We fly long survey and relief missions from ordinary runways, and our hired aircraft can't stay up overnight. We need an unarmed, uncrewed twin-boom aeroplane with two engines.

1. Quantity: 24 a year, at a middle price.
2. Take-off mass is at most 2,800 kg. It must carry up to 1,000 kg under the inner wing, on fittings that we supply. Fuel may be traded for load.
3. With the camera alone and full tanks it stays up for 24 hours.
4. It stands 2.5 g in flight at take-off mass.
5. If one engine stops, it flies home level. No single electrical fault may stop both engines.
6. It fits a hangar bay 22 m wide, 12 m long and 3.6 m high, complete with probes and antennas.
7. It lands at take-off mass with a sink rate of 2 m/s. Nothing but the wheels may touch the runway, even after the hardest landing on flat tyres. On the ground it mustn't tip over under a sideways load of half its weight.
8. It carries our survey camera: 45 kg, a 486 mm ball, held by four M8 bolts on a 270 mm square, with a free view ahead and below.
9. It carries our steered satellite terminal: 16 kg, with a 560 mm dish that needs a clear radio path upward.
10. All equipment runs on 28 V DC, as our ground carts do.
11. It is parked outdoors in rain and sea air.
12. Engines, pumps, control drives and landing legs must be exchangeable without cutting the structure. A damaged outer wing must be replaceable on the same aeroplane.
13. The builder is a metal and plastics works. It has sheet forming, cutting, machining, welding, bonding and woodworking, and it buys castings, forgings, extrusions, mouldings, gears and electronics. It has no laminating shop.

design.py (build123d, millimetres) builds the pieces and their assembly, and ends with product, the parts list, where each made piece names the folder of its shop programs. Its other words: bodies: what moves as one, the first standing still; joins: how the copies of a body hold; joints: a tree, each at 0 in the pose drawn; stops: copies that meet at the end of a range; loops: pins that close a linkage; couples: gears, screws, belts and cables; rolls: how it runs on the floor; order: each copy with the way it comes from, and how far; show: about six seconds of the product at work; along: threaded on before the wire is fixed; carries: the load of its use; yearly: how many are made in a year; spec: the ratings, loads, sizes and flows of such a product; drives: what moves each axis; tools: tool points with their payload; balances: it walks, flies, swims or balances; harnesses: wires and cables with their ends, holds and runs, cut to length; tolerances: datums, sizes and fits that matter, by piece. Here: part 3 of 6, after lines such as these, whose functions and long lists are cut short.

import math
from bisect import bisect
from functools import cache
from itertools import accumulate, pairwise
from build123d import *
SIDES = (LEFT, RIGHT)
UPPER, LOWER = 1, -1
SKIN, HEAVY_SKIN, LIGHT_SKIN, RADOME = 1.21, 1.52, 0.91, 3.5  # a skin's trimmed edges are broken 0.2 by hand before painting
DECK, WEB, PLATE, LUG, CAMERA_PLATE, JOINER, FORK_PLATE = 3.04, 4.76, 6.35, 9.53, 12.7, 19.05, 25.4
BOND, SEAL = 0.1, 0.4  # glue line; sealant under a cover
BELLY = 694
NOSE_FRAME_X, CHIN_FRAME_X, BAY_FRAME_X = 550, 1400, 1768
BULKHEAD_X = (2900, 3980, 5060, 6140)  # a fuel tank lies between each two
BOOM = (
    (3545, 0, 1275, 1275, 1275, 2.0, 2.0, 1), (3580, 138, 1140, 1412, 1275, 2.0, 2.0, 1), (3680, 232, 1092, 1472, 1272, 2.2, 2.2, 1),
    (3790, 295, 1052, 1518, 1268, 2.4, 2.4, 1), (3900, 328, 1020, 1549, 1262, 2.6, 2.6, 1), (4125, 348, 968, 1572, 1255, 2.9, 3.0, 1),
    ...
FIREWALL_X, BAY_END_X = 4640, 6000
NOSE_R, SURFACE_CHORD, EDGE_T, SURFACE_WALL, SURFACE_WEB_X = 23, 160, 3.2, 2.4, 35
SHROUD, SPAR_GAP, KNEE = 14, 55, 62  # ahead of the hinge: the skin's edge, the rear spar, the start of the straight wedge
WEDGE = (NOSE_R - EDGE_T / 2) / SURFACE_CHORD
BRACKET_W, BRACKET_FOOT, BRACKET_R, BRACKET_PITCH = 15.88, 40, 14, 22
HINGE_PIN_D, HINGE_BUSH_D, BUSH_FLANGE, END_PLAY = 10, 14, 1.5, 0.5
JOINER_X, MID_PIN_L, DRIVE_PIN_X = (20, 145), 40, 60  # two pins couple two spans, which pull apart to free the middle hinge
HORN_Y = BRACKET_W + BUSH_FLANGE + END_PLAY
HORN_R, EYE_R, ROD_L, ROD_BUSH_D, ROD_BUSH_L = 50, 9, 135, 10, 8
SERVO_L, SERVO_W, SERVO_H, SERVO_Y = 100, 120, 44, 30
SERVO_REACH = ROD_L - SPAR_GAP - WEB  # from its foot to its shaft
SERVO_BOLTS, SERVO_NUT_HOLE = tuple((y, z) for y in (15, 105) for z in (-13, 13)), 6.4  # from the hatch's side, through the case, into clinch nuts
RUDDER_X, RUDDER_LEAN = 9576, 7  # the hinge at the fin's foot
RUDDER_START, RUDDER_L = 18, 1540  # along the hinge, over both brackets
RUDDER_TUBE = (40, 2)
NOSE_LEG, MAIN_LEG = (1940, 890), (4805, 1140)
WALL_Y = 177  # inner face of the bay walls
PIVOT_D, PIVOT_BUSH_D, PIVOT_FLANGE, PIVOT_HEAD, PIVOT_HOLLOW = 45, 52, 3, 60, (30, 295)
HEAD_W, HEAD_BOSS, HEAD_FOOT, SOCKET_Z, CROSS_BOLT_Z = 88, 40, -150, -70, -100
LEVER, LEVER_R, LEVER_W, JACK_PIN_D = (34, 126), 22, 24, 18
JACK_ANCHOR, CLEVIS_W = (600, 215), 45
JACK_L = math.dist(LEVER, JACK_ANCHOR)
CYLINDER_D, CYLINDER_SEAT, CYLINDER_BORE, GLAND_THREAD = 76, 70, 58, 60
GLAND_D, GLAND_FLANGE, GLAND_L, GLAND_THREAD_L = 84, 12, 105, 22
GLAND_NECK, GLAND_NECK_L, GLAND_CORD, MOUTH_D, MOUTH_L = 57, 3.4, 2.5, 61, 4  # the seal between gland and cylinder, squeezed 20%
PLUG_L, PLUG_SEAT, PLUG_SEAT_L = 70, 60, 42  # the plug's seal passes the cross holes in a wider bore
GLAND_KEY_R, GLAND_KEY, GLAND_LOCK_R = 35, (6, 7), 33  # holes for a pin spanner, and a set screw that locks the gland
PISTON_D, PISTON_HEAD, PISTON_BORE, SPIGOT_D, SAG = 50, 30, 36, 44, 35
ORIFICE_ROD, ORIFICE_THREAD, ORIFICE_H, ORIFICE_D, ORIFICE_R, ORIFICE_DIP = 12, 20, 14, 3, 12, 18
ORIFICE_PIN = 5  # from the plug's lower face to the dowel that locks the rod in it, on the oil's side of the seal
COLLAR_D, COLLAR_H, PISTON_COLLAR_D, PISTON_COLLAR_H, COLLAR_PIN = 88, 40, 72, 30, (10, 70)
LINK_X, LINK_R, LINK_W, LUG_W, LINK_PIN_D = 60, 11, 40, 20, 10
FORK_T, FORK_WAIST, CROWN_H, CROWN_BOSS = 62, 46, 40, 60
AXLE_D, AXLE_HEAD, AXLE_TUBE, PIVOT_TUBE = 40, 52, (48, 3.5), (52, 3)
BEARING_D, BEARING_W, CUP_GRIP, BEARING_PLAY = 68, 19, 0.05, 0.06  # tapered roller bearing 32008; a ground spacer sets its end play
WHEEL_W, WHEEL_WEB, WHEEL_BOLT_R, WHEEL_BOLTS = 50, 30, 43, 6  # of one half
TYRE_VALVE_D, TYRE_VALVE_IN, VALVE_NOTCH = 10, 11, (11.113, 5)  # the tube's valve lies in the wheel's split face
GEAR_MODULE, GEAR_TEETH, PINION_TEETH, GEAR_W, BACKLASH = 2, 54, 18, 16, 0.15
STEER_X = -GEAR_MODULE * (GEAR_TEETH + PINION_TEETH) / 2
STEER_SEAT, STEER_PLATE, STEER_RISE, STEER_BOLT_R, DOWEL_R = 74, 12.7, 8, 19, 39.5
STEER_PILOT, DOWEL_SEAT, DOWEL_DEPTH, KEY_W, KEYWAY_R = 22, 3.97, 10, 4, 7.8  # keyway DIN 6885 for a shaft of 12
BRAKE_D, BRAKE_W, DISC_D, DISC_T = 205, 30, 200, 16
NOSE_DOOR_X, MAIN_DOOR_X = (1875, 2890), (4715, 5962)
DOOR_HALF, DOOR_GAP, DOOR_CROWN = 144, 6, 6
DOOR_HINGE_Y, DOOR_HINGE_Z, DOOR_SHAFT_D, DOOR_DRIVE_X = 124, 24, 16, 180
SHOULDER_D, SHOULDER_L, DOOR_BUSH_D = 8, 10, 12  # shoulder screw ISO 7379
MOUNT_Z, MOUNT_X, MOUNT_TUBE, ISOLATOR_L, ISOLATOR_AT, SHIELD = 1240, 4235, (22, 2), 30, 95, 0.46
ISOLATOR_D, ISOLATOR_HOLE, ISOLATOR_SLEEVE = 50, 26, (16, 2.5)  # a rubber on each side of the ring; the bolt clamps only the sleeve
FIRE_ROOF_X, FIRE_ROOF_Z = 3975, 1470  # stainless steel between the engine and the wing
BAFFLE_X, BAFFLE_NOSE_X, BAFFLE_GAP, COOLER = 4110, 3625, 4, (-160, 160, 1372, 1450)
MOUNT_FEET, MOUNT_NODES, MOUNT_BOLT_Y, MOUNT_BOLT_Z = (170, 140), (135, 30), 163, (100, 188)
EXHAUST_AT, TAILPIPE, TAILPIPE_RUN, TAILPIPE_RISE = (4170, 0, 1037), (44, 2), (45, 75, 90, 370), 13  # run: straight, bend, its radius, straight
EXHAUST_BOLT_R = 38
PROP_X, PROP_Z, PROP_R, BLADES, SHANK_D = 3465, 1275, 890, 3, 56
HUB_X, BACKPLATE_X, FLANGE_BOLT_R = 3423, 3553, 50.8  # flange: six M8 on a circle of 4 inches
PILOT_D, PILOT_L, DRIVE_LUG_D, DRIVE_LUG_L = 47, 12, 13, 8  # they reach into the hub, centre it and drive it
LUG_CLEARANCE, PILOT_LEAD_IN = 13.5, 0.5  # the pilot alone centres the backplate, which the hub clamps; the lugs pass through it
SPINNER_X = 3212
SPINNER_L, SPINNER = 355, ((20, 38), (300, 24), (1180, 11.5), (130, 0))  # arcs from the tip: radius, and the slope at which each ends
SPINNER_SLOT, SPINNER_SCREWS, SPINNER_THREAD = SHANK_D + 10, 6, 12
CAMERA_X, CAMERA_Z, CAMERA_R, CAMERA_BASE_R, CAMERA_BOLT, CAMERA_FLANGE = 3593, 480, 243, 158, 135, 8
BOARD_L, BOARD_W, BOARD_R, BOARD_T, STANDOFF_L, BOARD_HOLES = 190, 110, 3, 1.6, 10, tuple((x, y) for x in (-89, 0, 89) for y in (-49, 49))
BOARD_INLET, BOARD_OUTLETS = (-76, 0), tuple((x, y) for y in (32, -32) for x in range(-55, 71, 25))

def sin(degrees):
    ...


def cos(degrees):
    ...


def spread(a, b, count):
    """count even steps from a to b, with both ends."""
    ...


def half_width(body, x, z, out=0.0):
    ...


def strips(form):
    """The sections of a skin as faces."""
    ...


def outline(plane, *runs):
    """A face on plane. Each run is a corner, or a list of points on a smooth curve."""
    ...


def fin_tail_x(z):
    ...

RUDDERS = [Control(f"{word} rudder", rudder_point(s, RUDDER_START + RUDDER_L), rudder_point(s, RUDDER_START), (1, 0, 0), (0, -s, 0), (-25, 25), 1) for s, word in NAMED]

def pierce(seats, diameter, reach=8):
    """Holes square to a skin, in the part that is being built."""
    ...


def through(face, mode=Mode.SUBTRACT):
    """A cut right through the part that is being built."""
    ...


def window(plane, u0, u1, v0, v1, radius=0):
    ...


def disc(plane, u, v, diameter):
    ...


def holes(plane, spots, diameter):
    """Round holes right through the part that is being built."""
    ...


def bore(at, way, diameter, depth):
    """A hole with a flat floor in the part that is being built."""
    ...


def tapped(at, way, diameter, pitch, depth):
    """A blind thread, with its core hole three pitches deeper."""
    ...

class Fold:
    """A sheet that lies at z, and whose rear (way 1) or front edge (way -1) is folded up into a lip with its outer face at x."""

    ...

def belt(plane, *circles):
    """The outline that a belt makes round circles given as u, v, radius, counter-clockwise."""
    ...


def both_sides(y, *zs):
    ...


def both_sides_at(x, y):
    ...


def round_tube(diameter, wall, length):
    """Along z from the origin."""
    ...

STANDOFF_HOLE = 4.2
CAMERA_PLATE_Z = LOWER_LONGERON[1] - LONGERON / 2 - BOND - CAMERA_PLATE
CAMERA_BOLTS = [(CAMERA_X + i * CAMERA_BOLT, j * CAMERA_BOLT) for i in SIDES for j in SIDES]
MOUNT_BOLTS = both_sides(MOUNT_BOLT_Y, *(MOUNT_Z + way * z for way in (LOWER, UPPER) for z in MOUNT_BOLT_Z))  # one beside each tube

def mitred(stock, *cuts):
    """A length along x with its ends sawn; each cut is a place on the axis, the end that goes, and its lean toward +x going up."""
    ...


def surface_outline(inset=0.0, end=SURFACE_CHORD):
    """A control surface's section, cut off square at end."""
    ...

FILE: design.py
HINGE_PIN_SEAT = HINGE_PIN_D - 0.03


def end_rib(face, horn, coupled=False):
    with BuildPart() as rib:
        extrude(face, LUG / 2, both=True)
        if horn:
            extrude(belt(Plane.XZ, (0, 0, 18), (0, HORN_R, EYE_R)), LUG / 2, both=True)
            holes(Plane.XZ, [(0, HORN_R)], 6)
        holes(Plane.XZ, [(0, 0), *[(DRIVE_PIN_X, 0)] * coupled], HINGE_PIN_SEAT)
    return rib.part


def make_horn_rib():
    return end_rib(surface_outline(0, SURFACE_CHORD - 15), True)


def make_end_rib():
    return end_rib(surface_outline(0, SURFACE_CHORD - 15), False, True)


def make_joiner():
    with BuildPart() as joiner:
        extrude(outline(Plane.XZ, *((x, way * (NOSE_R - WEDGE * x - 4 * (x == JOINER_X[0]))) for way in (LOWER, UPPER) for x in JOINER_X[::-way])), JOINER / 2, both=True)
        holes(Plane.XZ, [(DRIVE_PIN_X, 0)], HINGE_PIN_D)
    return joiner.part


def rudder_rib_face(y):
    hinge = RUDDERS[0].point(0, y, 0)
    chord = (fin_tail_x(hinge.Z) - hinge.X) * cos(RUDDER_LEAN) - 2
    inset, end = LIGHT_SKIN + BOND, round(chord - 40)
    half = NOSE_R - inset - (NOSE_R - EDGE_T / 2) * end / chord
    return belt(Plane.XZ, (0.2, 0, NOSE_R - inset), (end, -half, 0), (end, half, 0))


def make_rudder_horn_rib():
    return end_rib(rudder_rib_face(HORN_Y), True)


def make_rudder_foot_rib():
    return end_rib(rudder_rib_face(RUDDER_L - HORN_Y), False)


def make_rudder_tube():
    return round_tube(*RUDDER_TUBE, RUDDERS[0].span)


BRACKET_THREAD = 18


def bracket_face():
    return belt(Plane.XZ, (0, 0, BRACKET_R), (-SPAR_GAP, BRACKET_FOOT / 2, 0), (-SPAR_GAP, -BRACKET_FOOT / 2, 0))


def make_hinge_bracket():
    with BuildPart() as bracket:
        extrude(bracket_face(), BRACKET_W / 2, both=True)
        holes(Plane.XZ, [(0, 0)], HINGE_BUSH_D)
        for z in SIDES:
            tapped((-SPAR_GAP, 0, z * BRACKET_PITCH / 2), (1, 0, 0), 6, 1, BRACKET_THREAD)
    return bracket.part


def turned(profile):
    """A piece turned about z from its half section as radius, z."""
    with BuildPart() as piece:
        with BuildSketch(Plane.XZ):
            Polygon(*profile, align=None)
        revolve(axis=Axis.Z)
    return piece.part


def bush_profile(bore_d, seat_d, length, flange_d, flange, grip=0.03):
    """A flanged bush, pressed in from z = 0 downward; the shaft runs in it with 0.05 of play."""
    r, seat_r = bore_d / 2, (seat_d + grip) / 2
    return [(r + 0.4, -length), (seat_r - 0.4, -length), (seat_r, 0.4 - length), (seat_r, 0), (flange_d / 2, 0), (flange_d / 2, flange), (r + 0.4, flange), (r, flange - 0.4), (r, 0.4 - length)]


HINGE_BUSH = bush_profile(HINGE_PIN_D + 0.05, HINGE_BUSH_D, BRACKET_W, 18, BUSH_FLANGE)


def make_hinge_bush():
    return turned(HINGE_BUSH)


def make_pushrod():
    with BuildPart() as rod:
        with BuildSketch(Plane.XZ):
            with Locations((0, 0), (-ROD_L, 0)):
                Circle(EYE_R)
            with Locations((-ROD_L / 2, 0)):
                Rectangle(ROD_L, 12)
        extrude(amount=LUG / 2, both=True)
        holes(Plane.XZ, [(0, 0), (-ROD_L, 0)], ROD_BUSH_D)
    return rod.part


# ---------------------------------------------------------------- landing gear
# Pistons, shafts, axles and pins are hardened to 38 HRC and ground. The struts are oleos: an orifice head hangs from the plug into the piston's
# bore, and the oil that it displaces passes two holes of 3 mm; the oil under the piston's head snubs the recoil through the gap round it.
# A main strut holds 470 cm3 of oil, and 389 cm3 of nitrogen at 26 bar when extended, which its 159 mm of travel squeeze to 77 cm3 and 41 kN.
# Parked, it stands as drawn at 31 bar when empty, and 82 mm lower at 63 bar at the take-off mass. With its tyre it takes 4.3 kJ within 2 g:
# a sink rate of 2.5 m/s at 2800 kg, or 3 m/s at 1900 kg. The nose strut holds 175 cm3 of oil, and nitrogen at 8 bar.


class Leg:
    """The sizes of a leg, as heights in its own frame."""

    def __init__(self, pivot, tyre, cylinder_end, link, wheel_y, fork_y, valve):
        self.x, self.z = pivot
        self.tyre_d, self.tyre_w, self.rim_d, self.flange = tyre  # flange: its height over the rim
        self.link, self.wheel_y, self.fork_y = link, wheel_y, fork_y
        self.end, self.valve = cylinder_end - self.z, valve - self.z
        self.axle = self.tyre_d / 2 - self.z
        self.crown = self.axle + self.tyre_d / 2 + 12 + CROWN_H  # the top of the fork
        self.upper_pin, self.lower_pin = self.end + COLLAR_H / 2, self.crown + PISTON_COLLAR_H / 2
        self.knee = (LINK_X + math.sqrt(link ** 2 - ((self.upper_pin - self.lower_pin) / 2) ** 2), (self.upper_pin + self.lower_pin) / 2)
        self.stroke = self.end - GLAND_FLANGE - self.crown - PISTON_COLLAR_H
        self.top = self.end + GLAND_L + SAG + PISTON_HEAD  # of the piston
        self.bore_l, self.orifice = self.stroke + SAG + ORIFICE_DIP + 4, self.top - SAG - ORIFICE_DIP
        self.rod_l = SOCKET_Z - PLUG_L + ORIFICE_THREAD - self.orifice
        self.spacer = fork_y[0] - wheel_y - WHEEL_WEB  # from the wheel's bearing to the fork
        self.axle_l = fork_y[1] - wheel_y + WHEEL_WEB - 0.5


NOSE = Leg(NOSE_LEG, (300, 110, 112, 10), 482, 90, 0, (60, 90), 690)  # widths
MAIN = Leg(MAIN_LEG, (376, 136, 180, 17.5), 594, 112, -25, (74, 120), 880)


def head_face():
    return belt(Plane.XZ, (-HEAD_W / 2 + 6, HEAD_FOOT + 6, 6), (HEAD_W / 2 - 6, HEAD_FOOT + 6, 6), (HEAD_W / 2 - 6, -30, 6), (0, 0, HEAD_BOSS + 2), (-HEAD_W / 2 + 6, -30, 6))


def lever_face():
    """The head's outline with the lever that the jack pushes."""
    with BuildSketch(Plane.XZ) as side:
        add(Plane.XZ.to_local_coords(head_face()))
        add(belt(Plane.XY, (0, 0, HEAD_BOSS - 4), (*LEVER, LEVER_R)))
        fillet([v for v in side.vertices() if v.Y > 0 and abs(math.hypot(v.X, v.Y) - HEAD_BOSS - 2) < 1e-3], 12)
    return side.sketch.face()


def make_leg_head():
    with BuildPart() as head:
        extrude(head_face(), HEAD_W / 2, both=True)
        extrude(lever_face(), LEVER_W / 2, both=True)
        holes(Plane.XZ, [(0, 0)], PIVOT_BUSH_D)
        holes(Plane.XZ, [LEVER], JACK_PIN_D)
        holes(Plane.XZ, [(0, CROSS_BOLT_Z)], 10.2)
        bore((0, 0, SOCKET_Z), (0, 0, -1), CYLINDER_SEAT, SOCKET_Z - HEAD_FOOT)
    return head.part


def pin_profile(diameter, grip, head, groove, clip):
    """A headed pin from z = 0 down, with a groove for an E-clip beyond its grip."""
    r, end = diameter / 2 - 0.025, -grip - clip - 3
    return [(0, 3), (head / 2 - 0.5, 3), (head / 2, 2.5), (head / 2, 0), (r, 0), (r, -grip), (groove / 2, -grip), (groove / 2, -grip - clip), (r, -grip - clip), (r, end + 0.8), (r - 0.8, end), (0, end)]


def shaft_profile(diameter, length, head):
    """A headed shaft from z = 0 down; its cap is screwed to the far end."""
    r = diameter / 2
    return [(0, 6), (head / 2 - 1, 6), (head / 2, 5), (head / 2, 0), (r, 0), (r, 1 - length), (r - 1, -length), (0, -length)]


PIVOT_FLOAT = 0.5  # the cap bears on the shaft, not on the wall, and the leg floats between its spacers
PIVOT_L = 2 * (WALL_Y + PLATE) + PIVOT_FLOAT
SPACER_L = WALL_Y - HEAD_W / 2 - PIVOT_FLANGE - PIVOT_FLOAT
CAP_THREAD = 28
PIVOT_SHAFT = shaft_profile(PIVOT_D - 0.06, PIVOT_L, PIVOT_HEAD)
PIVOT_BUSH = bush_profile(PIVOT_D, PIVOT_BUSH_D, 35, 62, PIVOT_FLANGE, 0.08)
JACK_GRIP, LINK_GRIP = CLEVIS_W + 0.3, LINK_W + 0.3
JACK_PIN = pin_profile(JACK_PIN_D, JACK_GRIP, 24, 12, 1.35)
LINK_PIN = pin_profile(LINK_PIN_D, LINK_GRIP, 15, 8, 1.05)
SEAL_GROOVE, SEAL_CORD, ROD_SEAL_Z, PLUG_SEAL_Z = 4.15, 3, -7, 10 - PLUG_L  # the grooves' lower flanks
GLAND = [(PISTON_D / 2 + 1, -GLAND_FLANGE), (GLAND_D / 2 - 2, -GLAND_FLANGE), (GLAND_D / 2, 2 - GLAND_FLANGE), (GLAND_D / 2, 0), (GLAND_NECK / 2, 0), (GLAND_NECK / 2, GLAND_NECK_L), (GLAND_THREAD / 2, GLAND_NECK_L),
         (GLAND_THREAD / 2, GLAND_THREAD_L - 4), (CYLINDER_BORE / 2 - 0.1, GLAND_THREAD_L - 2.9), (CYLINDER_BORE / 2 - 0.1, GLAND_L - 1), (CYLINDER_BORE / 2 - 1.1, GLAND_L), (PISTON_D / 2 + 0.5, GLAND_L), (PISTON_D / 2, GLAND_L - 0.5),
         *((r, ROD_SEAL_Z + k * SEAL_GROOVE) for r, k in ((PISTON_D / 2, 1), (27.5, 1), (27.5, 0), (PISTON_D / 2, 0))), (PISTON_D / 2, 1 - GLAND_FLANGE)]
PLUG = [(0, 0), (PLUG_SEAT / 2 - 1.05, 0), (PLUG_SEAT / 2 - 0.05, -1), (PLUG_SEAT / 2 - 0.05, 1 - PLUG_SEAT_L), (CYLINDER_BORE / 2 - 0.05, -PLUG_SEAT_L),
        *((r, PLUG_SEAL_Z + k * SEAL_GROOVE) for r, k in ((CYLINDER_BORE / 2 - 0.05, 1), (26.5, 1), (26.5, 0), (CYLINDER_BORE / 2 - 0.05, 0))),
        (CYLINDER_BORE / 2 - 0.05, 1 - PLUG_L), (CYLINDER_BORE / 2 - 1.05, -PLUG_L), (0, -PLUG_L)]


def capped_shaft(profile):
    with BuildPart() as shaft:
        add(turned(profile))
        tapped((0, 0, profile[-1][1]), (0, 0, 1), 12, 1.75, CAP_THREAD)
    return shaft.part


def make_pivot_shaft():
    with BuildPart() as shaft:
        add(capped_shaft(PIVOT_SHAFT))
        bore((0, 0, PIVOT_SHAFT[0][1]), (0, 0, -1), *PIVOT_HOLLOW)
    return shaft.part


def axle_profile(leg):
    return shaft_profile(AXLE_D - 0.03, leg.axle_l, AXLE_HEAD)


def make_nose_axle():
    return capped_shaft(axle_profile(NOSE))


def make_main_axle():
    return capped_shaft(axle_profile(MAIN))


def make_shaft_cap():
    return round_tube(PIVOT_HEAD, (PIVOT_HEAD - 13) / 2, WEB)


def make_pivot_spacer():
    return round_tube(*PIVOT_TUBE, SPACER_L)


def make_pivot_bush():
    return turned(PIVOT_BUSH)


def make_jack_pin():
    return turned(JACK_PIN)


def make_link_pin():
    return turned(LINK_PIN)


def make_gland():
    with BuildPart() as gland:
        add(turned(GLAND))
        for spot in circle_of(GLAND_KEY_R, 4, 45):
            bore((*spot, -GLAND_FLANGE), (0, 0, 1), *GLAND_KEY)
        bore((-GLAND_LOCK_R, 0, -GLAND_FLANGE), (0, 0, 1), 4, GLAND_FLANGE)
    return gland.part


def make_strut_plug():
    with BuildPart() as plug:
        add(turned(PLUG))
        holes(Plane.XZ, [(0, CROSS_BOLT_Z - SOCKET_Z)], 10.2)
        tapped((0, 0, -PLUG_L), (0, 0, 1), ORIFICE_ROD, 1.75, ORIFICE_THREAD + 3)
        holes(Plane.XZ, [(0, ORIFICE_PIN - PLUG_L)], DOWEL_SEAT)
    return plug.part


def orifice_rod(leg):
    """Threaded at both ends, which are set in locking compound and pinned."""
    with BuildPart() as rod:
        Cylinder(ORIFICE_ROD / 2, leg.rod_l, align=(Align.CENTER, Align.CENTER, Align.MIN))
        holes(Plane.XZ, [(0, ORIFICE_H / 2), (0, leg.rod_l - ORIFICE_THREAD + ORIFICE_PIN)], DOWEL_SEAT)
    return rod.part


ORIFICE_HEAD = [(ORIFICE_ROD / 2, 0), (PISTON_BORE / 2 - 1.05, 0), (PISTON_BORE / 2 - 0.05, 1), (PISTON_BORE / 2 - 0.05, ORIFICE_H), (ORIFICE_ROD / 2, ORIFICE_H)]

def make_orifice_head():
    with BuildPart() as head:
        add(turned(ORIFICE_HEAD))
        holes(Plane.XY, circle_of(ORIFICE_R, 2), ORIFICE_D)
        holes(Plane.XZ, [(0, ORIFICE_H / 2)], DOWEL_SEAT)
    return head.part


STEER_Z = NOSE.end + COLLAR_H + GEAR_W + STEER_RISE  # the underside of the steering motor's plate


def cylinder_profile(leg):
    """A honed tube, bought tempered to 30 HRC, pressed into the head and cross-bolted. A main leg's collar and the nose leg's
    steering plate are pressed onto a knurl; the nose leg's collar turns."""
    r, seat_r, bore_r, end = CYLINDER_D / 2, CYLINDER_SEAT / 2, CYLINDER_BORE / 2, leg.end
    if leg is NOSE:
        lower = [(seat_r - 0.05, COLLAR_H + GEAR_W + 0.3), (STEER_SEAT / 2 + 0.02, COLLAR_H + GEAR_W + 0.3), (STEER_SEAT / 2 + 0.02, STEER_Z - end + STEER_PLATE), (r, STEER_Z - end + STEER_PLATE)]
    else:
        lower = [(seat_r + 0.02, COLLAR_H), (r, COLLAR_H)]
    return [(MOUTH_D / 2 + 0.7, end), (lower[0][0] - 0.5, end), (lower[0][0], end + 0.5), *((x, end + z) for x, z in lower), (r, HEAD_FOOT), (seat_r + 0.02, HEAD_FOOT), (seat_r + 0.02, SOCKET_Z - 1), (seat_r - 0.98, SOCKET_Z),
            (PLUG_SEAT / 2 + 0.5, SOCKET_Z), (PLUG_SEAT / 2, SOCKET_Z - 0.5), (PLUG_SEAT / 2, SOCKET_Z - PLUG_SEAT_L), (bore_r, SOCKET_Z - PLUG_SEAT_L - 3.7), (bore_r, end + GLAND_THREAD_L + 4), (GLAND_THREAD / 2, end + GLAND_THREAD_L + 4),
            (GLAND_THREAD / 2, end + MOUTH_L + 0.5), (MOUTH_D / 2, end + MOUTH_L), (MOUTH_D / 2, end + 0.7)]


def cylinder(leg):
    with BuildPart() as tube:
        add(turned(cylinder_profile(leg)))
        holes(Plane.XZ, [(0, CROSS_BOLT_Z)], 10.2)
        bore((CYLINDER_D / 2, 0, leg.valve), (-1, 0, 0), 10, 14)  # M10 x 1 for the gas valve
    return tube.part


def make_nose_cylinder():
    return cylinder(NOSE)


def make_main_cylinder():
    return cylinder(MAIN)


def piston_profile(leg):
    """Its cross holes lie in the spigot, and the rod seal slides on over a cone of 15 degrees."""
    r, head, foot, top, shoulder = PISTON_D / 2 - 0.03, CYLINDER_BORE / 2 - 0.15, leg.crown - CROWN_H + 1, leg.top, leg.crown + PISTON_COLLAR_H
    return [(0, foot), (SPIGOT_D / 2 - 0.98, foot), (SPIGOT_D / 2 + 0.02, foot + 1), (SPIGOT_D / 2 + 0.02, shoulder), (r - 0.8, shoulder), (r, shoulder + 3), (r, top - PISTON_HEAD), (head, top - PISTON_HEAD), (head, top - 1), (head - 1, top),
            (PISTON_BORE / 2 + 1, top), (PISTON_BORE / 2, top - 1), (PISTON_BORE / 2, top - leg.bore_l), (0, top - leg.bore_l)]


def piston(leg):
    with BuildPart() as rod:
        add(turned(piston_profile(leg)))
        holes(Plane.YZ, [(0, leg.crown - CROWN_H / 2)], 8.2)
        holes(Plane.XZ, [(0, leg.lower_pin)], COLLAR_PIN[0] + 0.2)
    return rod.part


def make_nose_piston():
    return piston(NOSE)


def make_main_piston():
    return piston(MAIN)


COLLAR_PIN_SEAT = COLLAR_PIN[0] - 0.03


def collar_face(diameter):
    with BuildSketch() as plan:
        Circle(diameter / 2)
        Rectangle(LINK_X + LINK_R, LUG_W - 0.3, align=(Align.MIN, Align.CENTER))
        fillet([v for v in plan.vertices() if abs(math.hypot(v.X, v.Y) - diameter / 2) < 1e-3 and abs(v.Y) > 1], 6.5)
    return plan.sketch.face()


def collar(diameter, seat_d, high, dowels):
    """A ring with a lug for a torque link; it has dowels for the steering gear, or a cross pin."""
    with BuildPart() as ring:
        extrude(collar_face(diameter), high / 2, both=True)
        holes(Plane.XY, [(0, 0)], seat_d)
        holes(Plane.XZ, [(LINK_X, 0)], LINK_PIN_D)
        holes(Plane.XZ, [(0, 0)] * (not dowels), COLLAR_PIN_SEAT)
        for side in SIDES * dowels:
            bore((0, side * DOWEL_R, high / 2), (0, 0, -1), DOWEL_SEAT, DOWEL_DEPTH + 2)
    return ring.part


STRUT_COLLAR_H = COLLAR_H - 0.2


def make_strut_collar():
    return collar(COLLAR_D, CYLINDER_SEAT, STRUT_COLLAR_H, True)


PISTON_COLLAR_SEAT = CROWN_BOSS - 0.04


def make_piston_collar():
    return collar(PISTON_COLLAR_D, PISTON_COLLAR_SEAT, PISTON_COLLAR_H, False)


LINK_SLOT, LINK_LAP = 36, 40  # the fork's depth, and the lap at the knee


def link_face(length):
    return belt(Plane.XZ, (0, 0, LINK_R), (length, 0, LINK_R - 2))


def torque_link(length):
    with BuildPart() as link:
        extrude(link_face(length), LINK_W / 2, both=True)
        through(window(Plane.XY, -30, LINK_SLOT, -LUG_W / 2, LUG_W / 2, 3))
        through(window(Plane.XY, length - LINK_LAP, length + 30, -0.1, LINK_W))
        holes(Plane.XZ, [(0, 0), (length, 0)], LINK_PIN_D)
    return link.part


def make_nose_link():
    return torque_link(NOSE.link)


def make_main_link():
    return torque_link(MAIN.link)


FORK_BOSS = 32  # above and below the axle


def fork_face(leg):
    inner, outer = leg.fork_y
    with BuildSketch(Plane.YZ) as side:
        Polygon((-FORK_T / 2, leg.crown), (-FORK_T / 2, leg.crown - CROWN_H), (inner, leg.crown - CROWN_H), (inner, leg.axle - FORK_BOSS), (outer, leg.axle - FORK_BOSS), (outer, leg.crown), align=None)
        corner = lambda y, z: side.vertices().sort_by_distance((y, z, 0))[0]
        fillet(corner(inner, leg.crown - CROWN_H), 26)
        fillet(corner(outer, leg.crown), 50)
        fillet(corner(-FORK_T / 2, leg.crown - CROWN_H), 4)
    return side.sketch.face()


def fork_waist(leg):
    """Between these heights the fork is slimmer."""
    return leg.axle + FORK_BOSS + 4, leg.crown - CROWN_H - 30


def fork(leg):
    with BuildPart() as arm:
        extrude(fork_face(leg), FORK_T / 2, both=True)
        for side in SIDES:
            through(window(Plane.XZ, side * FORK_WAIST / 2, side * FORK_T, *fork_waist(leg)))
        with Locations((0, 0, leg.crown)):  # the boss deepens the piston's socket to 69, and the collar hoops it
            Cylinder(CROWN_BOSS / 2, PISTON_COLLAR_H, align=(Align.CENTER, Align.CENTER, Align.MIN))
        bore((0, 0, leg.crown - CROWN_H), (0, 0, 1), SPIGOT_D, CROWN_H + PISTON_COLLAR_H)
        holes(Plane.XZ, [(0, leg.lower_pin)], COLLAR_PIN[0] + 0.2)
        holes(Plane.XZ, [(0, leg.axle)], AXLE_D)
        holes(Plane.YZ, [(0, leg.crown - CROWN_H / 2)], 8.2)
    return arm.part


def make_nose_fork():
    return fork(NOSE)


def make_main_fork():
    return fork(MAIN)


CUP_STOP = WHEEL_WEB - BEARING_W - BEARING_PLAY / 2


def wheel_profile(leg):
    rim, well, seat_r = leg.rim_d / 2, leg.rim_d / 2 - 4, (BEARING_D - CUP_GRIP) / 2
    return [(seat_r - 4, 0), (rim - 1, 0), (rim, 1), (rim, WHEEL_W - 7), (rim + leg.flange, WHEEL_W - 7), (rim + leg.flange, WHEEL_W - 2), (rim + leg.flange - 2, WHEEL_W), (well + 3, WHEEL_W), (well, WHEEL_W - 3), (well, WHEEL_WEB),
            (seat_r + 0.5, WHEEL_WEB), (seat_r, WHEEL_WEB - 0.5), (seat_r, CUP_STOP), (seat_r - 4, CUP_STOP)]


def circle_of(radius, count, start=0):
    return [(radius * cos(start + k * 360 / count), radius * sin(start + k * 360 / count)) for k in range(count)]


def wheel_half(leg):
    with BuildPart() as half:
        add(turned(wheel_profile(leg)))
        with PolarLocations(WHEEL_BOLT_R, WHEEL_BOLTS):
            Hole(6.6 / 2)
        valve = leg.rim_d / 2 - TYRE_VALVE_IN
        holes(Plane.XY, [(0, valve)], TYRE_VALVE_D)
        extrude(belt(Plane.XY, (0, valve, VALVE_NOTCH[0] / 2), (0, valve + 30, VALVE_NOTCH[0] / 2)), VALVE_NOTCH[1], dir=(0, 0, 1), mode=Mode.SUBTRACT)
    return half.part


def make_nose_wheel_half():
    return wheel_half(NOSE)


def make_main_wheel_half():
    return wheel_half(MAIN)


BEARING_SPACER_L = 2 * (WHEEL_WEB - BEARING_W)


def make_bearing_spacer():
    return round_tube(*AXLE_TUBE, BEARING_SPACER_L)


def make_nose_axle_spacer():
    return round_tube(*AXLE_TUBE, NOSE.spacer)


def gear_face(teeth):
    """An involute spur gear with a tooth on +x."""
    pitch_r = GEAR_MODULE * teeth / 2
    base, root, tip = pitch_r * cos(20), pitch_r - 1.25 * GEAR_MODULE, pitch_r + GEAR_MODULE
    involute = lambda r: math.degrees(math.tan(a := math.acos(min(1, base / r))) - a)
    half = lambda r: 90 / teeth - math.degrees(BACKLASH / 2 / pitch_r) + involute(pitch_r) - involute(r)
    polar = lambda r, a: (r * cos(a), r * sin(a))
    edges, start = [], max(base, root)
    for middle in spread(0, 360, teeth)[:-1]:
        for way in SIDES:
            edges.append(Edge.make_three_point_arc(*(polar(r, middle + way * half(r)) for r in (start, (start + tip) / 2, tip))))
            edges += [Edge.make_line(*(polar(r, middle + way * half(start)) for r in (root, start)))] if start > root else []
        edges.append(Edge.make_three_point_arc(*(polar(tip, middle + k * half(tip)) for k in (-1, 0, 1))))
        edges.append(Edge.make_three_point_arc(*(polar(root, a) for a in (middle + half(start), middle + 180 / teeth, middle + 360 / teeth - half(start)))))
    return Face(Wire(edges))


PINION_BORE = 12


def make_steering_gear():
    with BuildPart() as gear:
        extrude(gear_face(GEAR_TEETH), GEAR_W, dir=(0, 0, 1))
        holes(Plane.XY, [(0, 0)], CYLINDER_SEAT)
        holes(Plane.XY, [(0, side * DOWEL_R) for side in SIDES], DOWEL_SEAT)
    return gear.part


def make_steering_pinion():
    with BuildPart() as gear:
        extrude(gear_face(PINION_TEETH), GEAR_W, dir=(0, 0, 1))
        holes(Plane.XY, [(0, 0)], PINION_BORE)
        through(window(Plane.XY, 0, KEYWAY_R, -KEY_W / 2, KEY_W / 2))
    return gear.part


STEER_BOLTS = [(STEER_X + x, y) for x, y in circle_of(STEER_BOLT_R, 4, 45)]


def steering_plate_face():
    return belt(Plane.XY, (0, 0, STEER_SEAT / 2 + 9), (STEER_X, 0, 28))


def make_steering_plate():
    with BuildPart() as plate:
        extrude(steering_plate_face(), STEER_PLATE, dir=(0, 0, 1))
        holes(Plane.XY, [(0, 0)], STEER_SEAT)
        holes(Plane.XY, [(STEER_X, 0)], STEER_PILOT)
        holes(Plane.XY, STEER_BOLTS, 4.5)
    return plate.part


DOOR_R = (DOOR_HALF ** 2 + DOOR_CROWN ** 2) / (2 * DOOR_CROWN)
DOOR_ARC = 2 * math.degrees(math.asin(DOOR_HALF / DOOR_R))


def on_door(angle, inward):
    """A point of a shut door as y, z from its hinge; the door lies toward +y."""
    return DOOR_HINGE_Y + (DOOR_R - inward) * sin(angle), DOOR_R - DOOR_HINGE_Z - (DOOR_R - inward) * cos(angle)


def door(ends):
    with BuildPart() as panel:
        with BuildSketch(Plane.YZ):
            with BuildLine():
                outer, inner = (ThreePointArc(*(on_door(k * DOOR_ARC / 2, inward) for k in (-1, 0, 1))) for inward in (0, HEAVY_SKIN))
                Line(outer @ 0, inner @ 0)
                Line(outer @ 1, inner @ 1)
            make_face()
        extrude(amount=(ends[1] - ends[0]) / 2, both=True)
    return panel.part


def make_nose_door():
    return door(NOSE_DOOR_X)


def make_main_door():
    return door(MAIN_DOOR_X)


DOOR_HORN, DOOR_BOSS = (HORN_R * cos(45), HORN_R * sin(45)), 16.5


def door_rib(horn):
    foot = [on_door(a, HEAVY_SKIN + BOND) for a in spread(0.4 - DOOR_ARC / 2, DOOR_ARC / 2 - 0.6, 8)]
    with BuildPart() as rib:
        extrude(outline(Plane.YZ, foot, (foot[-1][0], foot[-1][1] + 7), (40, -8), (foot[0][0], -4)), LUG / 2, both=True)
        extrude(belt(Plane.YZ, (0, 0, DOOR_BOSS), (*DOOR_HORN, EYE_R)) if horn else disc(Plane.YZ, 0, 0, 2 * DOOR_BOSS), LUG / 2, both=True)
        holes(Plane.YZ, [(0, 0)], DOOR_SHAFT_D + 0.1)
        holes(Plane.YZ, [DOOR_HORN] * horn, 6)
    return rib.part


def make_door_rib():
    return door_rib(False)


def make_door_horn_rib():
    return door_rib(True)


DOOR_FLANGE, DOOR_THREAD = 3.2, 14
DOOR_BUSH = bush_profile(SHOULDER_D, DOOR_BUSH_D, PLATE, 16, DOOR_FLANGE)
NOSE_SHAFT_L, MAIN_SHAFT_L = (b - a - PLATE - 2 * (SHOULDER_L - PLATE - 0.2) for a, b in ((BAY_FRAME_X, BULKHEAD_X[0]), (FIREWALL_X, BAY_END_X)))


def door_shaft(length):
    with BuildPart() as shaft:
        Cylinder(DOOR_SHAFT_D / 2, length, rotation=(0, 90, 0))
        for side in SIDES:
            tapped((side * length / 2, 0, 0), (-side, 0, 0), 6, 1, DOOR_THREAD)
    return shaft.part


def make_nose_door_shaft():
    return door_shaft(NOSE_SHAFT_L)


def make_main_door_shaft():
    return door_shaft(MAIN_SHAFT_L)


def make_door_bush():
    return turned(DOOR_BUSH)


# ---------------------------------------------------------------- engine mount and spinner

MOUNT_BACK = FIREWALL_X - PLATE / 2 - SHIELD - PLATE  # the front face of the mount's foot
MOUNT_SPAN = MOUNT_BACK - MOUNT_X - PLATE
MOUNT_OFFSET = math.dist(MOUNT_FEET, MOUNT_NODES)
MOUNT_TUBE_L, MOUNT_MITRE = math.hypot(MOUNT_SPAN, MOUNT_OFFSET), math.degrees(math.atan(MOUNT_OFFSET / MOUNT_SPAN))
ISOLATORS = both_sides(ISOLATOR_AT, MOUNT_Z - ISOLATOR_AT, MOUNT_Z + ISOLATOR_AT)


def make_mount_foot():
    with BuildPart() as foot:
        extrude(window(Plane.YZ, -200, 200, MOUNT_Z - 205, MOUNT_Z + 205, 40), PLATE, dir=(1, 0, 0))
        through(window(Plane.YZ, -148, 148, MOUNT_Z - 148, MOUNT_Z + 148, 45))
        holes(Plane.YZ, MOUNT_BOLTS, 11)
    return foot.part


def make_mount_ring():
    with BuildPart() as ring:
        extrude(disc(Plane.YZ, 0, MOUNT_Z, 330), PLATE, dir=(1, 0, 0))
        holes(Plane.YZ, [(0, MOUNT_Z)], 210)
        holes(Plane.YZ, ISOLATORS, ISOLATOR_HOLE)
    return ring.part


def make_mount_tube():
    return mitred(Pos(-20) * Rot(0, 90, 0) * round_tube(*MOUNT_TUBE, MOUNT_TUBE_L + 40), (0, -1, MOUNT_MITRE), (MOUNT_TUBE_L, 1, MOUNT_MITRE))


def make_tailpipe():
    """From the turbocharger along x, and round toward +y."""
    first, angle, radius, last = TAILPIPE_RUN
    with BuildPart() as pipe:
        with BuildLine() as path:
            Line((0, 0), (first, 0))
            bend = JernArc((first, 0), (1, 0), radius, angle)
            PolarLine(bend @ 1, last, angle)
        with BuildSketch(Plane.YZ):
            Circle(TAILPIPE[0] / 2)
            Circle(TAILPIPE[0] / 2 - TAILPIPE[1], mode=Mode.SUBTRACT)
        sweep(path=path.line)
    return pipe.part


def make_tailpipe_flange():
    """Along z, welded round the tailpipe's end."""
    with BuildPart() as flange:
        extrude(belt(Plane.XY, (EXHAUST_BOLT_R, 0, 11), (0, 0, TAILPIPE[0] / 2 + 9), (-EXHAUST_BOLT_R, 0, 11), (0, 0, TAILPIPE[0] / 2 + 9)), PLATE, dir=(0, 0, 1))
        holes(Plane.XY, [(0, 0)], TAILPIPE[0] + 0.3)
        holes(Plane.XY, circle_of(EXHAUST_BOLT_R, 2), 9)
    return flange.part


SLEEVE_L = 2 * ISOLATOR_L + PLATE


def make_isolator_sleeve():
    return round_tube(*ISOLATOR_SLEEVE, SLEEVE_L)


def make_isolator_washer():
    return round_tube(ISOLATOR_D, (ISOLATOR_D - 10.5) / 2, DECK)


BAFFLE_FOLD = Fold(SKIN, 2, BAFFLE_X, MOUNT_Z, 1)
DECK_SCREWS, COOLER_SCREWS = both_sides_at(3755, 128), both_sides(174, 1411)
ENGINE_PLAN = ((4098, 109), (4098, 275), (3805, 275), (3791, 261), (3791, 109), (3721, 109), (3721, 94), (BAFFLE_NOSE_X, 62))  # what the baffle leaves free


def make_air_baffle():
    """Screwed to the engine, it parts the cold air above the cylinders from the warm air below and behind."""
    fold, inset, notch = BAFFLE_FOLD, -HEAVY_SKIN - BAFFLE_GAP, ENGINE_PLAN[0][1]
    half = half_width(BOOM, fold.foot_x, fold.foot_z, inset)
    edge = [(x, half_width(BOOM, x, fold.z, inset)) for x in spread(BAFFLE_NOSE_X, fold.foot_x, 14)[:-1]] + [(fold.foot_x, half)]
    flank = [(half, fold.foot_z)] + [(half_width(BOOM, fold.foot_x, z, inset), z) for z in spread(fold.foot_z, FIRE_ROOF_Z - 6, 8)[1:]]
    decks = [outline(fold.flat, [(x, side * y) for x, y in edge], *((x, side * y) for x, y in ((fold.foot_x, notch), *ENGINE_PLAN))) for side in SIDES]
    arch = [(side * notch, z) for side in SIDES for z in (fold.foot_z, 1349)[::-side]]
    with BuildPart() as baffle:
        fold.sheet(decks, outline(fold.upright, flank, [(-y, z) for y, z in flank[::-1]], *arch), [(-half, -notch), (notch, half)])
        through(window(fold.upright, *COOLER, 8))
        holes(Plane.XY, DECK_SCREWS, 6.6)
        holes(fold.upright, COOLER_SCREWS, 6.6)
    return baffle.part


def spinner_line(inset=0.0):
    """The spinner's profile as edges in the XZ plane, z from the tip."""
    edges, at, slope = [], Vector(), 90
    outward = lambda a: Vector(cos(a), 0, -sin(a))
    for radius, end in SPINNER:
        centre = at - outward(slope) * radius
        edges.append(Edge.make_three_point_arc(*(centre + outward(a) * (radius - inset) for a in spread(slope, end, 2))))
        at, slope = centre + outward(end) * radius, end
    return [*edges, Edge.make_line(edges[-1] @ 1, (at.X - inset, 0, SPINNER_L))]


SPINNER_R = (spinner_line()[-1] @ 1).X
BACKPLATE_Z = BACKPLATE_X - SPINNER_X  # in the propeller's frame, whose z points aft from the spinner's tip
BACKPLATE_R = round(SPINNER_R - SKIN - 0.1, 1)
SPINNER_SCREW_ANGLES = [30 + k * 360 / SPINNER_SCREWS for k in range(SPINNER_SCREWS)]
BLADE_ANGLES = [k * 360 / BLADES for k in range(BLADES)]


def radial(angle, z, radius=0.0):
    return Plane((radius * cos(angle), radius * sin(angle), z), x_dir=(0, 0, 1), z_dir=(cos(angle), sin(angle), 0))


def make_spinner():
    with BuildPart() as cone:
        revolve(strips([(spinner_line(), spinner_line(SKIN))]), Axis.Z)
        for angle in BLADE_ANGLES:
            extrude(belt(radial(angle, PROP_X - SPINNER_X, 60), (0, 0, SPINNER_SLOT / 2), (150, 0, SPINNER_SLOT / 2)), 100, dir=radial(angle, 0).z_dir, mode=Mode.SUBTRACT)
        pierce([radial(a, BACKPLATE_Z + LUG / 2, BACKPLATE_R) for a in SPINNER_SCREW_ANGLES], 4.5)
    return cone.part


def make_backplate():
    with BuildPart() as plate:
        Cylinder(BACKPLATE_R, LUG, align=(Align.CENTER, Align.CENTER, Align.MIN))
        holes(Plane.XY, [(0, 0)], PILOT_D)
        chamfer(plate.faces().sort_by(Axis.Z)[-1].inner_wires()[0].edges(), PILOT_LEAD_IN)
        holes(Plane.XY, circle_of(FLANGE_BOLT_R, 6, 30), LUG_CLEARANCE)
        holes(Plane.XY, circle_of(96, 6), 46)
        for angle in SPINNER_SCREW_ANGLES:
            tapped(radial(angle, LUG / 2, BACKPLATE_R).origin, -radial(angle, 0).z_dir, 4, 0.7, SPINNER_THREAD)
    return plate.part


def make_zone_board():
    """Fuses the 28 V supply for twelve consumers and hands the data bus on to them; varnished against damp."""
    with BuildPart() as board:
        with BuildSketch():
            RectangleRounded(BOARD_L, BOARD_W, BOARD_R)
            with Locations(*BOARD_HOLES):
                Circle(1.6, mode=Mode.SUBTRACT)
            with Locations(*((BOARD_INLET[0] - 3.175, BOARD_INLET[1] + side * 8.02) for side in SIDES)):  # pegs of the Mega-Fit inlet
                Circle(1.5, mode=Mode.SUBTRACT)
        extrude(amount=BOARD_T)
    return board.part


# ---------------------------------------------------------------- bought parts

PITCH = {3: 0.5, 4: 0.7, 5: 0.8, 6: 1, 8: 1.25, 10: 1.5, 12: 1.75, 16: 2, 20: 2.5}
CAP_HEAD = {3: 5.5, 4: 7, 5: 8.5, 6: 10, 8: 13, 10: 16, 12: 18}
KEY = {3: 2.5, 4: 3, 5: 4, 6: 5, 8: 6, 10: 8, 12: 10}
FLATS = {6: 10, 8: 13, 10: 16, 16: 24, 20: 30}
ON_FLOOR = (Align.CENTER, Align.CENTER, Align.MIN)
HANGING = (Align.CENTER, Align.CENTER, Align.MAX)


def hexagon(flats, z=0):
    with BuildSketch(Plane.XY.offset(z)) as sketch:
        RegularPolygon(flats / 2, 6, major_radius=False)
    return sketch.sketch.face()


def peg(at, way, diameter, length):
    """A round boss on the part that is being built."""
    add(Solid.make_cylinder(diameter / 2, length, Plane(at, z_dir=way)))


def block(x0, x1, y0, y1, z0, z1, radius=0):
    """A box on the part that is being built."""
    box = Solid.make_box(x1 - x0, y1 - y0, z1 - z0, Plane((x0, y0, z0)))
    add(box.fillet(radius, box.edges()) if radius else box)


def sockets(name):
    """Draws a unit's sockets on the part that is being built."""
    for plug, at, out in SOCKETS[name].values():
        peg(Vector(at) - Vector(out), out, SOCKET_D[plug], SOCKET_L + 1)


def cap_screw(d, length):
    with BuildPart() as screw:
        Cylinder(d / 2, length, align=HANGING)
        Cylinder(CAP_HEAD[d] / 2, d, align=ON_FLOOR)
        extrude(hexagon(KEY[d], d), -0.55 * d, mode=Mode.SUBTRACT)
    return screw.part


def button_screw(length):
    with BuildPart() as screw:
        add(turned([(0, -length), (2, -length), (2, 0), (3.8, 0), (3.8, 0.4), (3, 1.5), (1.5, 2.2), (0, 2.2)]))
        extrude(hexagon(2.5, 2.2), -1.3, mode=Mode.SUBTRACT)
    return screw.part


def countersunk_screw(d, length):
    with BuildPart() as screw:
        add(turned([(0, -length), (d / 2, -length), (d / 2, -0.62 * d), (1.12 * d, 0), (0, 0)]))
        extrude(hexagon(KEY[d - 2 if d > 6 else 5]), -0.44 * d, mode=Mode.SUBTRACT)
    return screw.part


SET_SCREW_L = 10


def make_gland_lock():
    with BuildPart() as screw:
        Cylinder(2, SET_SCREW_L, align=HANGING)
        extrude(hexagon(2), -3.9, mode=Mode.SUBTRACT)
    return screw.part


def hex_bolt(d, length):
    with BuildPart() as bolt:
        Cylinder(d / 2, length, align=HANGING)
        extrude(hexagon(FLATS[d]), {8: 5.3, 10: 6.4, 16: 10}[d])
    return bolt.part


FITTED_BOLTS = {"Fitted bolt M10x32": (10, 32, 14.5), "Fitted bolt M10x80": (10, 80, 60.5), "Fitted bolt M16x85": (16, 85, 58)}  # thread, length, plain shank


def fitted_bolt(name):
    d, length, shank = FITTED_BOLTS[name]
    with BuildPart() as bolt:
        add(hex_bolt(d, length))
        Cylinder((d + 0.98) / 2, shank, align=HANGING)
    return bolt.part


def lock_nut(d):
    high, whole = {6: (5.2, 7), 8: (6.8, 9.2), 10: (8.4, 11.4), 16: (14.8, 19.6), 20: (18, 24)}[d]
    with BuildPart() as nut:
        extrude(hexagon(FLATS[d]), high)
        Cylinder(FLATS[d] * 0.45, whole, align=ON_FLOOR)
        Hole(d / 2)
    return nut.part


def clinch_nut(d, shank, body):
    return turned([(d / 2, -0.9), (shank / 2, -0.9), (shank / 2, 0), (body / 2, 0), (body / 2, 2), (d / 2, 2)])


def make_rod_bush():
    return round_tube(ROD_BUSH_D, (ROD_BUSH_D - SHOULDER_D) / 2, ROD_BUSH_L)


def make_shoulder_screw():
    with BuildPart() as screw:
        add(turned([(0, -SHOULDER_L - 11), (3, -SHOULDER_L - 11), (3, -SHOULDER_L), (SHOULDER_D / 2 - 0.02, -SHOULDER_L), (SHOULDER_D / 2 - 0.02, 0), (6.5, 0), (6.5, 5.5), (0, 5.5)]))
        extrude(hexagon(4, 5.5), -3.3, mode=Mode.SUBTRACT)
    return screw.part


KNEE_GRIP, KNEE_THREAD = LINK_W + 0.2, 13


def make_knee_screw():
    r, end = LINK_PIN_D / 2 - 0.02, -KNEE_GRIP - KNEE_THREAD
    with BuildPart() as screw:
        add(turned([(0, end), (4, end), (4, -KNEE_GRIP), (r, -KNEE_GRIP), (r, 0), (8, 0), (8, 7), (0, 7)]))
        extrude(hexagon(5, 7), -4.2, mode=Mode.SUBTRACT)
    return screw.part


def dowel(d, length):
    return turned([(0, 0), (d * 0.4, 0), (d / 2, d / 10), (d / 2, length - d / 10), (d * 0.4, length), (0, length)])


def e_clip(groove, outside, thick):
    with BuildPart() as clip:
        add(round_tube(outside, (outside - groove) / 2, thick))
        through(window(Plane.XY, 0, outside, -groove * 0.42, groove * 0.42))
    return clip.part


def o_ring(bore_d, cord):
    with BuildPart() as ring:
        Torus((bore_d + cord) / 2, cord / 2)
    return ring.part


def make_standoff():
    return round_tube(STANDOFF_HOLE, (STANDOFF_HOLE - 3) / 2, STANDOFF_L)


def make_bearing_cone():
    return turned([(AXLE_D / 2, 0), (25, 0), (30, BEARING_W), (AXLE_D / 2, BEARING_W)])


def make_bearing_cup():
    return turned([(25.05, 0), (BEARING_D / 2, 0), (BEARING_D / 2, BEARING_W), (30.05, BEARING_W)])


def tyre(leg):
    rim, r, half, bead = leg.rim_d / 2, leg.tyre_d / 2, leg.tyre_w / 2, WHEEL_W - 7
    wall = [(rim + leg.flange + 0.5, bead), (rim + leg.flange + 14, half - 9), ((rim + r) / 2 + 4, half), (r - 14, half * 0.66), (r - 2.5, half * 0.3)]
    with BuildPart() as rubber:
        revolve(outline(Plane.XZ, (rim, -bead), (rim, bead), [*wall, (r, 0), *((x, -z) for x, z in wall[::-1])]), Axis.Z)
    return rubber.part


def make_tyre_valve():
    """Its foot runs along y from the tube to its elbow, and its stem along z out of the wheel."""
    with BuildPart() as valve:
        peg((0, 0, 0), (0, 1, 0), 9, TYRE_VALVE_IN - 0.6)
        peg((0, 0, -4.8), (0, 0, 1), TYRE_VALVE_D + 0.2, WHEEL_WEB + 4.8)
        peg((0, 0, WHEEL_WEB), (0, 0, 1), 7.7, 14)
    return valve.part


BRAKE_LEAD, BRAKE_LEAD_L = (78, 44, 17), 34


def make_brake():
    """Along z from the fork's inner face toward the wheel; y is up."""
    with BuildPart() as brake:
        add(turned([(AXLE_D / 2 + 0.3, 0), (50, 0), (50, 3), (BRAKE_D / 2 - 6, 3), (BRAKE_D / 2, 9), (BRAKE_D / 2, BRAKE_W), (25, BRAKE_W), (25, MAIN.spacer), (AXLE_D / 2 + 0.3, MAIN.spacer)]))
        for side in SIDES:
            block(side * 39 - 7.5, side * 39 + 7.5, -22, 22, -12, 1)  # torque lugs beside the fork
            peg((side * BRAKE_LEAD[0], *BRAKE_LEAD[1:]), (side * cos(30), sin(30), 0), 20, BRAKE_LEAD_L)
        block(-42, 42, -98, -70, -10, 10, 4)
        for x, y in circle_of(76, 8, 22.5):
            peg((x, y, 4), (0, 0, -1), 22, 4)
    return brake.part


def make_brake_disc():
    """Along z from the wheel's web toward the fork. It stands on six feet, which keep its heat from the wheel."""
    top = MAIN.spacer - BRAKE_W - 1
    with BuildPart() as rotor:
        add(turned([(35, top - DISC_T), (DISC_D / 2, top - DISC_T), (DISC_D / 2, top), (35, top)]))
        for x, y in circle_of(WHEEL_BOLT_R, WHEEL_BOLTS):
            peg((x, y, 0), (0, 0, 1), 14, top - 1)
            bore((x, y, 0), (0, 0, 1), 6, 16)
    return rotor.part


def make_gas_valve():
    with BuildPart() as valve:
        Cylinder(5, 8, align=HANGING)
        extrude(hexagon(14), 10)
        Cylinder(4.5, 30, align=ON_FLOOR)
    return valve.part


LEG_BOX_Z = 770 - MAIN.z


def make_leg_box():
    """Weight-on-wheels sensor and junction for the brake, on a band clamp."""
    with BuildPart() as box:
        add(Pos(0, 0, -12) * round_tube(CYLINDER_D + 3, 1.5, 24))
        block(CYLINDER_D / 2 + 1, 70, -12, 12, -12, 12)
        block(66, 112, -22, 22, -28, 28, 4)
        sockets("Leg box")
    return box.part


def make_jack():
    """Along -x from its anchor."""
    with BuildPart() as jack:
        peg((0, -HEAD_W / 2 - PIVOT_FLANGE, 0), (0, 1, 0), 68, HEAD_W + 2 * PIVOT_FLANGE)
        peg((-20, 0, 0), (-1, 0, 0), 56, JACK_L - 150)
        block(-110, -45, -105, 34, -34, 34, 8)
        peg((-105, -68, 0), (-1, 0, 0), 62, 165)  # motor with brake
        sockets("Jack")
        holes(Plane.XZ, [(0, 0)], PIVOT_D)
        bore((-60, 0, 0), (-1, 0, 0), 25.1, JACK_L)
    return jack.part


def make_jack_rod():
    """Along +x from the pin in its clevis."""
    with BuildPart() as rod:
        extrude(belt(Plane.XZ, (0, 0, 19), (112, 0, 13)), CLEVIS_W / 2, both=True)
        through(window(Plane.XY, -30, 108, -LEVER_W / 2 - 0.3, LEVER_W / 2 + 0.3))
        peg((115, 0, 0), (1, 0, 0), 25, JACK_L - 175)
        holes(Plane.XZ, [(0, 0)], JACK_PIN_D)
    return rod.part


def make_servo():
    with BuildPart() as case:
        extrude(window(Plane.XZ, SERVO_REACH - SERVO_L, SERVO_REACH, -SERVO_H / 2, SERVO_H / 2, 4), SERVO_W, dir=(0, 1, 0))
        bore((0, 0, 0), (0, 1, 0), 14, 14)
        sockets("Servo")
        holes(Plane.YZ, SERVO_BOLTS, 5.5)
    return case.part


def make_servo_arm():
    with BuildPart() as arm:
        extrude(belt(Plane.XZ, (0, 0, 13), (0, HORN_R, EYE_R)), LUG, dir=(0, 1, 0))
        peg((0, 0, 0), (0, 1, 0), 13.9, SERVO_Y - HORN_Y + 14)
        holes(Plane.XZ, [(0, HORN_R)], 6)
    return arm.part


STEER_MOTOR_L = 125


def make_steering_motor():
    with BuildPart() as motor:
        add(turned([(6.05, -3), (10.95, -3), (10.95, 0), (26, 0), (26, 55), (23, 58), (23, STEER_MOTOR_L - 3), (20, STEER_MOTOR_L), (0, STEER_MOTOR_L), (0, 20), (6.05, 20)]))
        sockets("Steering motor")
        for x, y in circle_of(STEER_BOLT_R, 4, 45):
            bore((x, y, 0), (0, 0, 1), 4, 12)
    return motor.part


SHAFT_SHORT, SHAFT_THREAD, WASHER_T = 0.3, 13, 1.2  # the shaft ends short of the pinion's face, so that the screw clamps the pinion


def make_pinion_washer():
    return round_tube(15, (15 - 5.3) / 2, WASHER_T)


def make_steering_shaft():
    r, top = PINION_BORE / 2 - 0.02, 20 + STEER_PLATE + STEER_RISE + GEAR_W
    with BuildPart() as shaft:
        add(turned([(0, SHAFT_SHORT), (r - 0.5, SHAFT_SHORT), (r, SHAFT_SHORT + 0.5), (r, GEAR_W), (9, GEAR_W), (9, GEAR_W + 4), (6, GEAR_W + 4), (6, top), (0, top)]))
        block(4, KEYWAY_R - 0.3, 0.02 - KEY_W / 2, KEY_W / 2 - 0.02, 2, GEAR_W - 1)  # key
        bore((0, 0, SHAFT_SHORT), (0, 0, 1), 5, SHAFT_THREAD)
    return shaft.part


ENGINE_BACK = MOUNT_X - ISOLATOR_L
FLANGE_X = BACKPLATE_X + LUG
ENGINE_THREADS = [  # size, mouth, way in, depth
    *((10, (ENGINE_BACK, *p), (-1, 0, 0), 32) for p in ISOLATORS),
    *((8, (EXHAUST_AT[0], y, EXHAUST_AT[2] + z), (-1, 0, 0), 18) for y, z in circle_of(EXHAUST_BOLT_R, 4, 45)),
    *((6, (*p, MOUNT_Z), (0, 0, -1), 14) for p in DECK_SCREWS),
    *((6, (BAFFLE_X, *p), (1, 0, 0), 14) for p in COOLER_SCREWS)]


def make_engine():
    with BuildPart() as engine:
        add(Solid.make_cone(48, 90, 130, Plane((3600, 0, PROP_Z), z_dir=(1, 0, 0))))  # reducer
        block(3725, 4150, -105, 105, 1140, 1345, 25)  # crankcase
        peg((4140, 0, MOUNT_Z), (1, 0, 0), 190, 45)  # generator
        for side in SIDES:
            for x in (3875 + side * 18, 4015 + side * 18):
                peg((x, 0, MOUNT_Z), (0, side, 0), 92, 215)
                for y in (125, 150, 175):
                    peg((x, side * y, MOUNT_Z), (0, side, 0), 124, 8)
                block(x - 62, x + 62, side * 235 - 37, side * 235 + 37, MOUNT_Z - 60, MOUNT_Z + 60, 14)  # head
                peg((x, side * 230, MOUNT_Z + 50), (0, -side * cos(35), sin(35)), 38, 200)  # intake runner
                peg((x, side * 230, MOUNT_Z - 50), (0, -side * cos(40), -sin(40)), 34, 180)  # exhaust header
        block(3810, 4090, -85, 85, 1340, 1440, 30)  # plenum
        block(3810, 4090, -115, 115, 1045, 1145, 40)  # exhaust collector
        peg((4085, 0, 1070), (1, 0, 0), 125, 65)  # turbocharger
        peg(EXHAUST_AT, (-1, 0, 0), 2 * EXHAUST_BOLT_R + 22, 24)  # its outlet
        bore(EXHAUST_AT, (-1, 0, 0), TAILPIPE[0] - 2 * TAILPIPE[1], 40)
        block(BAFFLE_X, BAFFLE_X + 50, -185, 185, COOLER[2] - 10, COOLER[3] + 10)  # cooler
        block(BAFFLE_X + 2, BAFFLE_X + 36, -50, 50, 1300, COOLER[2])
        block(3740, 3770, -142, 142, MOUNT_Z - 18, MOUNT_Z)  # pads for the baffle
        block(BAFFLE_X + 2, 4150, -285, 285, 1184, 1298, 4)  # start contactor, regulator and fuel valve
        for y, z in ISOLATORS:
            peg((BAFFLE_X, y, z), (1, 0, 0), ISOLATOR_D, ENGINE_BACK - BAFFLE_X)
        for size, mouth, way, depth in ENGINE_THREADS:
            bore(mouth, way, size, depth)
        bore((3600, 0, PROP_Z), (1, 0, 0), 60.1, 60)
        sockets("Engine")
    return engine.part


LUG_Z = BACKPLATE_Z - DRIVE_LUG_L


def make_engine_flange():
    """In the propeller's frame."""
    z, pilot = FLANGE_X - SPINNER_X, PILOT_D / 2 - 0.02
    with BuildPart() as flange:
        add(turned([(0, BACKPLATE_Z - PILOT_L), (pilot, BACKPLATE_Z - PILOT_L), (pilot, z), (64, z), (64, z + 14), (30, z + 14), (30, 3660 - SPINNER_X), (0, 3660 - SPINNER_X)]))
        for x, y in circle_of(FLANGE_BOLT_R, 6, 30):
            peg((x, y, LUG_Z), (0, 0, 1), DRIVE_LUG_D - 0.04, z - LUG_Z)
            bore((x, y, LUG_Z), (0, 0, 1), 8, z + 14 - LUG_Z)
    return flange.part


def make_isolator():
    """As its sleeve lets the bolt squeeze it, by a tenth."""
    r, hole, spigot, end = ISOLATOR_D / 2, ISOLATOR_SLEEVE[0] / 2 + 0.05, ISOLATOR_HOLE / 2 - 0.05, 0.2 - PLATE / 2
    return turned([(hole, end), (spigot, end), (spigot, 0), (r, 0), (r, 3), (r - 4, ISOLATOR_L / 2), (r, ISOLATOR_L - 3), (r, ISOLATOR_L), (hole, ISOLATOR_L)])


def make_propeller_hub():
    with BuildPart() as hub:
        peg((0, 0, HUB_X - SPINNER_X), (0, 0, 1), 130, BACKPLATE_X - HUB_X)
        peg((0, 0, HUB_X - SPINNER_X), (0, 0, -1), 70, 70)  # pitch motor
        for angle in BLADE_ANGLES:
            root = radial(angle, PROP_X - SPINNER_X)
            peg(root.offset(62).origin - root.z_dir * 10, root.z_dir, 72, 44)
        for angle in BLADE_ANGLES:
            root = radial(angle, PROP_X - SPINNER_X)
            bore(root.offset(68).origin, root.z_dir, SHANK_D + 0.1, 60)
            bore(root.offset(10).origin, root.z_dir, 24.1, 60)
        bore((0, 0, PROP_X - SPINNER_X - 16), (0, 0, 1), 56, 32)  # room for the pitch gearing
        holes(Plane.XY, circle_of(FLANGE_BOLT_R, 6, 30), 8.5)
        bore((0, 0, BACKPLATE_Z), (0, 0, -1), PILOT_D, PILOT_L + 1)
        for x, y in circle_of(FLANGE_BOLT_R, 6, 30):
            bore((x, y, BACKPLATE_Z), (0, 0, -1), DRIVE_LUG_D, DRIVE_LUG_L + 1)
    return hub.part


BLADE = ((140, 56, 56, 26), (210, 92, 38, 26), (300, 125, 24, 19), (450, 138, 16, 12), (650, 122, 10, 8), (810, 88, 6, 7), (PROP_R, 42, 3, 7))  # radius, chord, thickness, pitch angle


def make_blade():
    """Along z from the propeller's axis; x points aft."""
    with BuildPart() as blade:
        for radius, chord, thick, angle in BLADE:
            with BuildSketch(Plane.XY.offset(radius)):
                Ellipse(chord / 2 + 0.01, thick / 2, rotation=90 - angle)
        loft()
        add(turned([(0, 7.6), (12, 7.6), (12, 68), (SHANK_D / 2 - 0.05, 68), (SHANK_D / 2 - 0.05, BLADE[0][0]), (0, BLADE[0][0])]))
    return blade.part


CAMERA_SLOT, CAMERA_NECK_R = 130, 100  # half the width of the ball between its cheeks; the plugs lie beside the neck, and come out with the turret
YOKE_Z = (585 - CAMERA_Z, BELLY - 3 - CAMERA_Z)

def make_camera_base():
    top, half = CAMERA_PLATE_Z - CAMERA_Z, CAMERA_BOLT + 15
    with BuildPart() as base:
        peg((0, 0, YOKE_Z[1] + 0.5), (0, 0, 1), 2 * CAMERA_BASE_R, 48)
        peg((0, 0, top), (0, 0, -1), 2 * CAMERA_NECK_R, top - YOKE_Z[1] - 45)
        extrude(window(Plane.XY.offset(top), -half, half, -half, half, 12), CAMERA_FLANGE, dir=(0, 0, -1))
        bore((0, 0, YOKE_Z[1]), (0, 0, 1), 290.2, 40)
        sockets("Camera base")
        holes(Plane.XY, [(x - CAMERA_X, y) for x, y in CAMERA_BOLTS], 9)
    return base.part
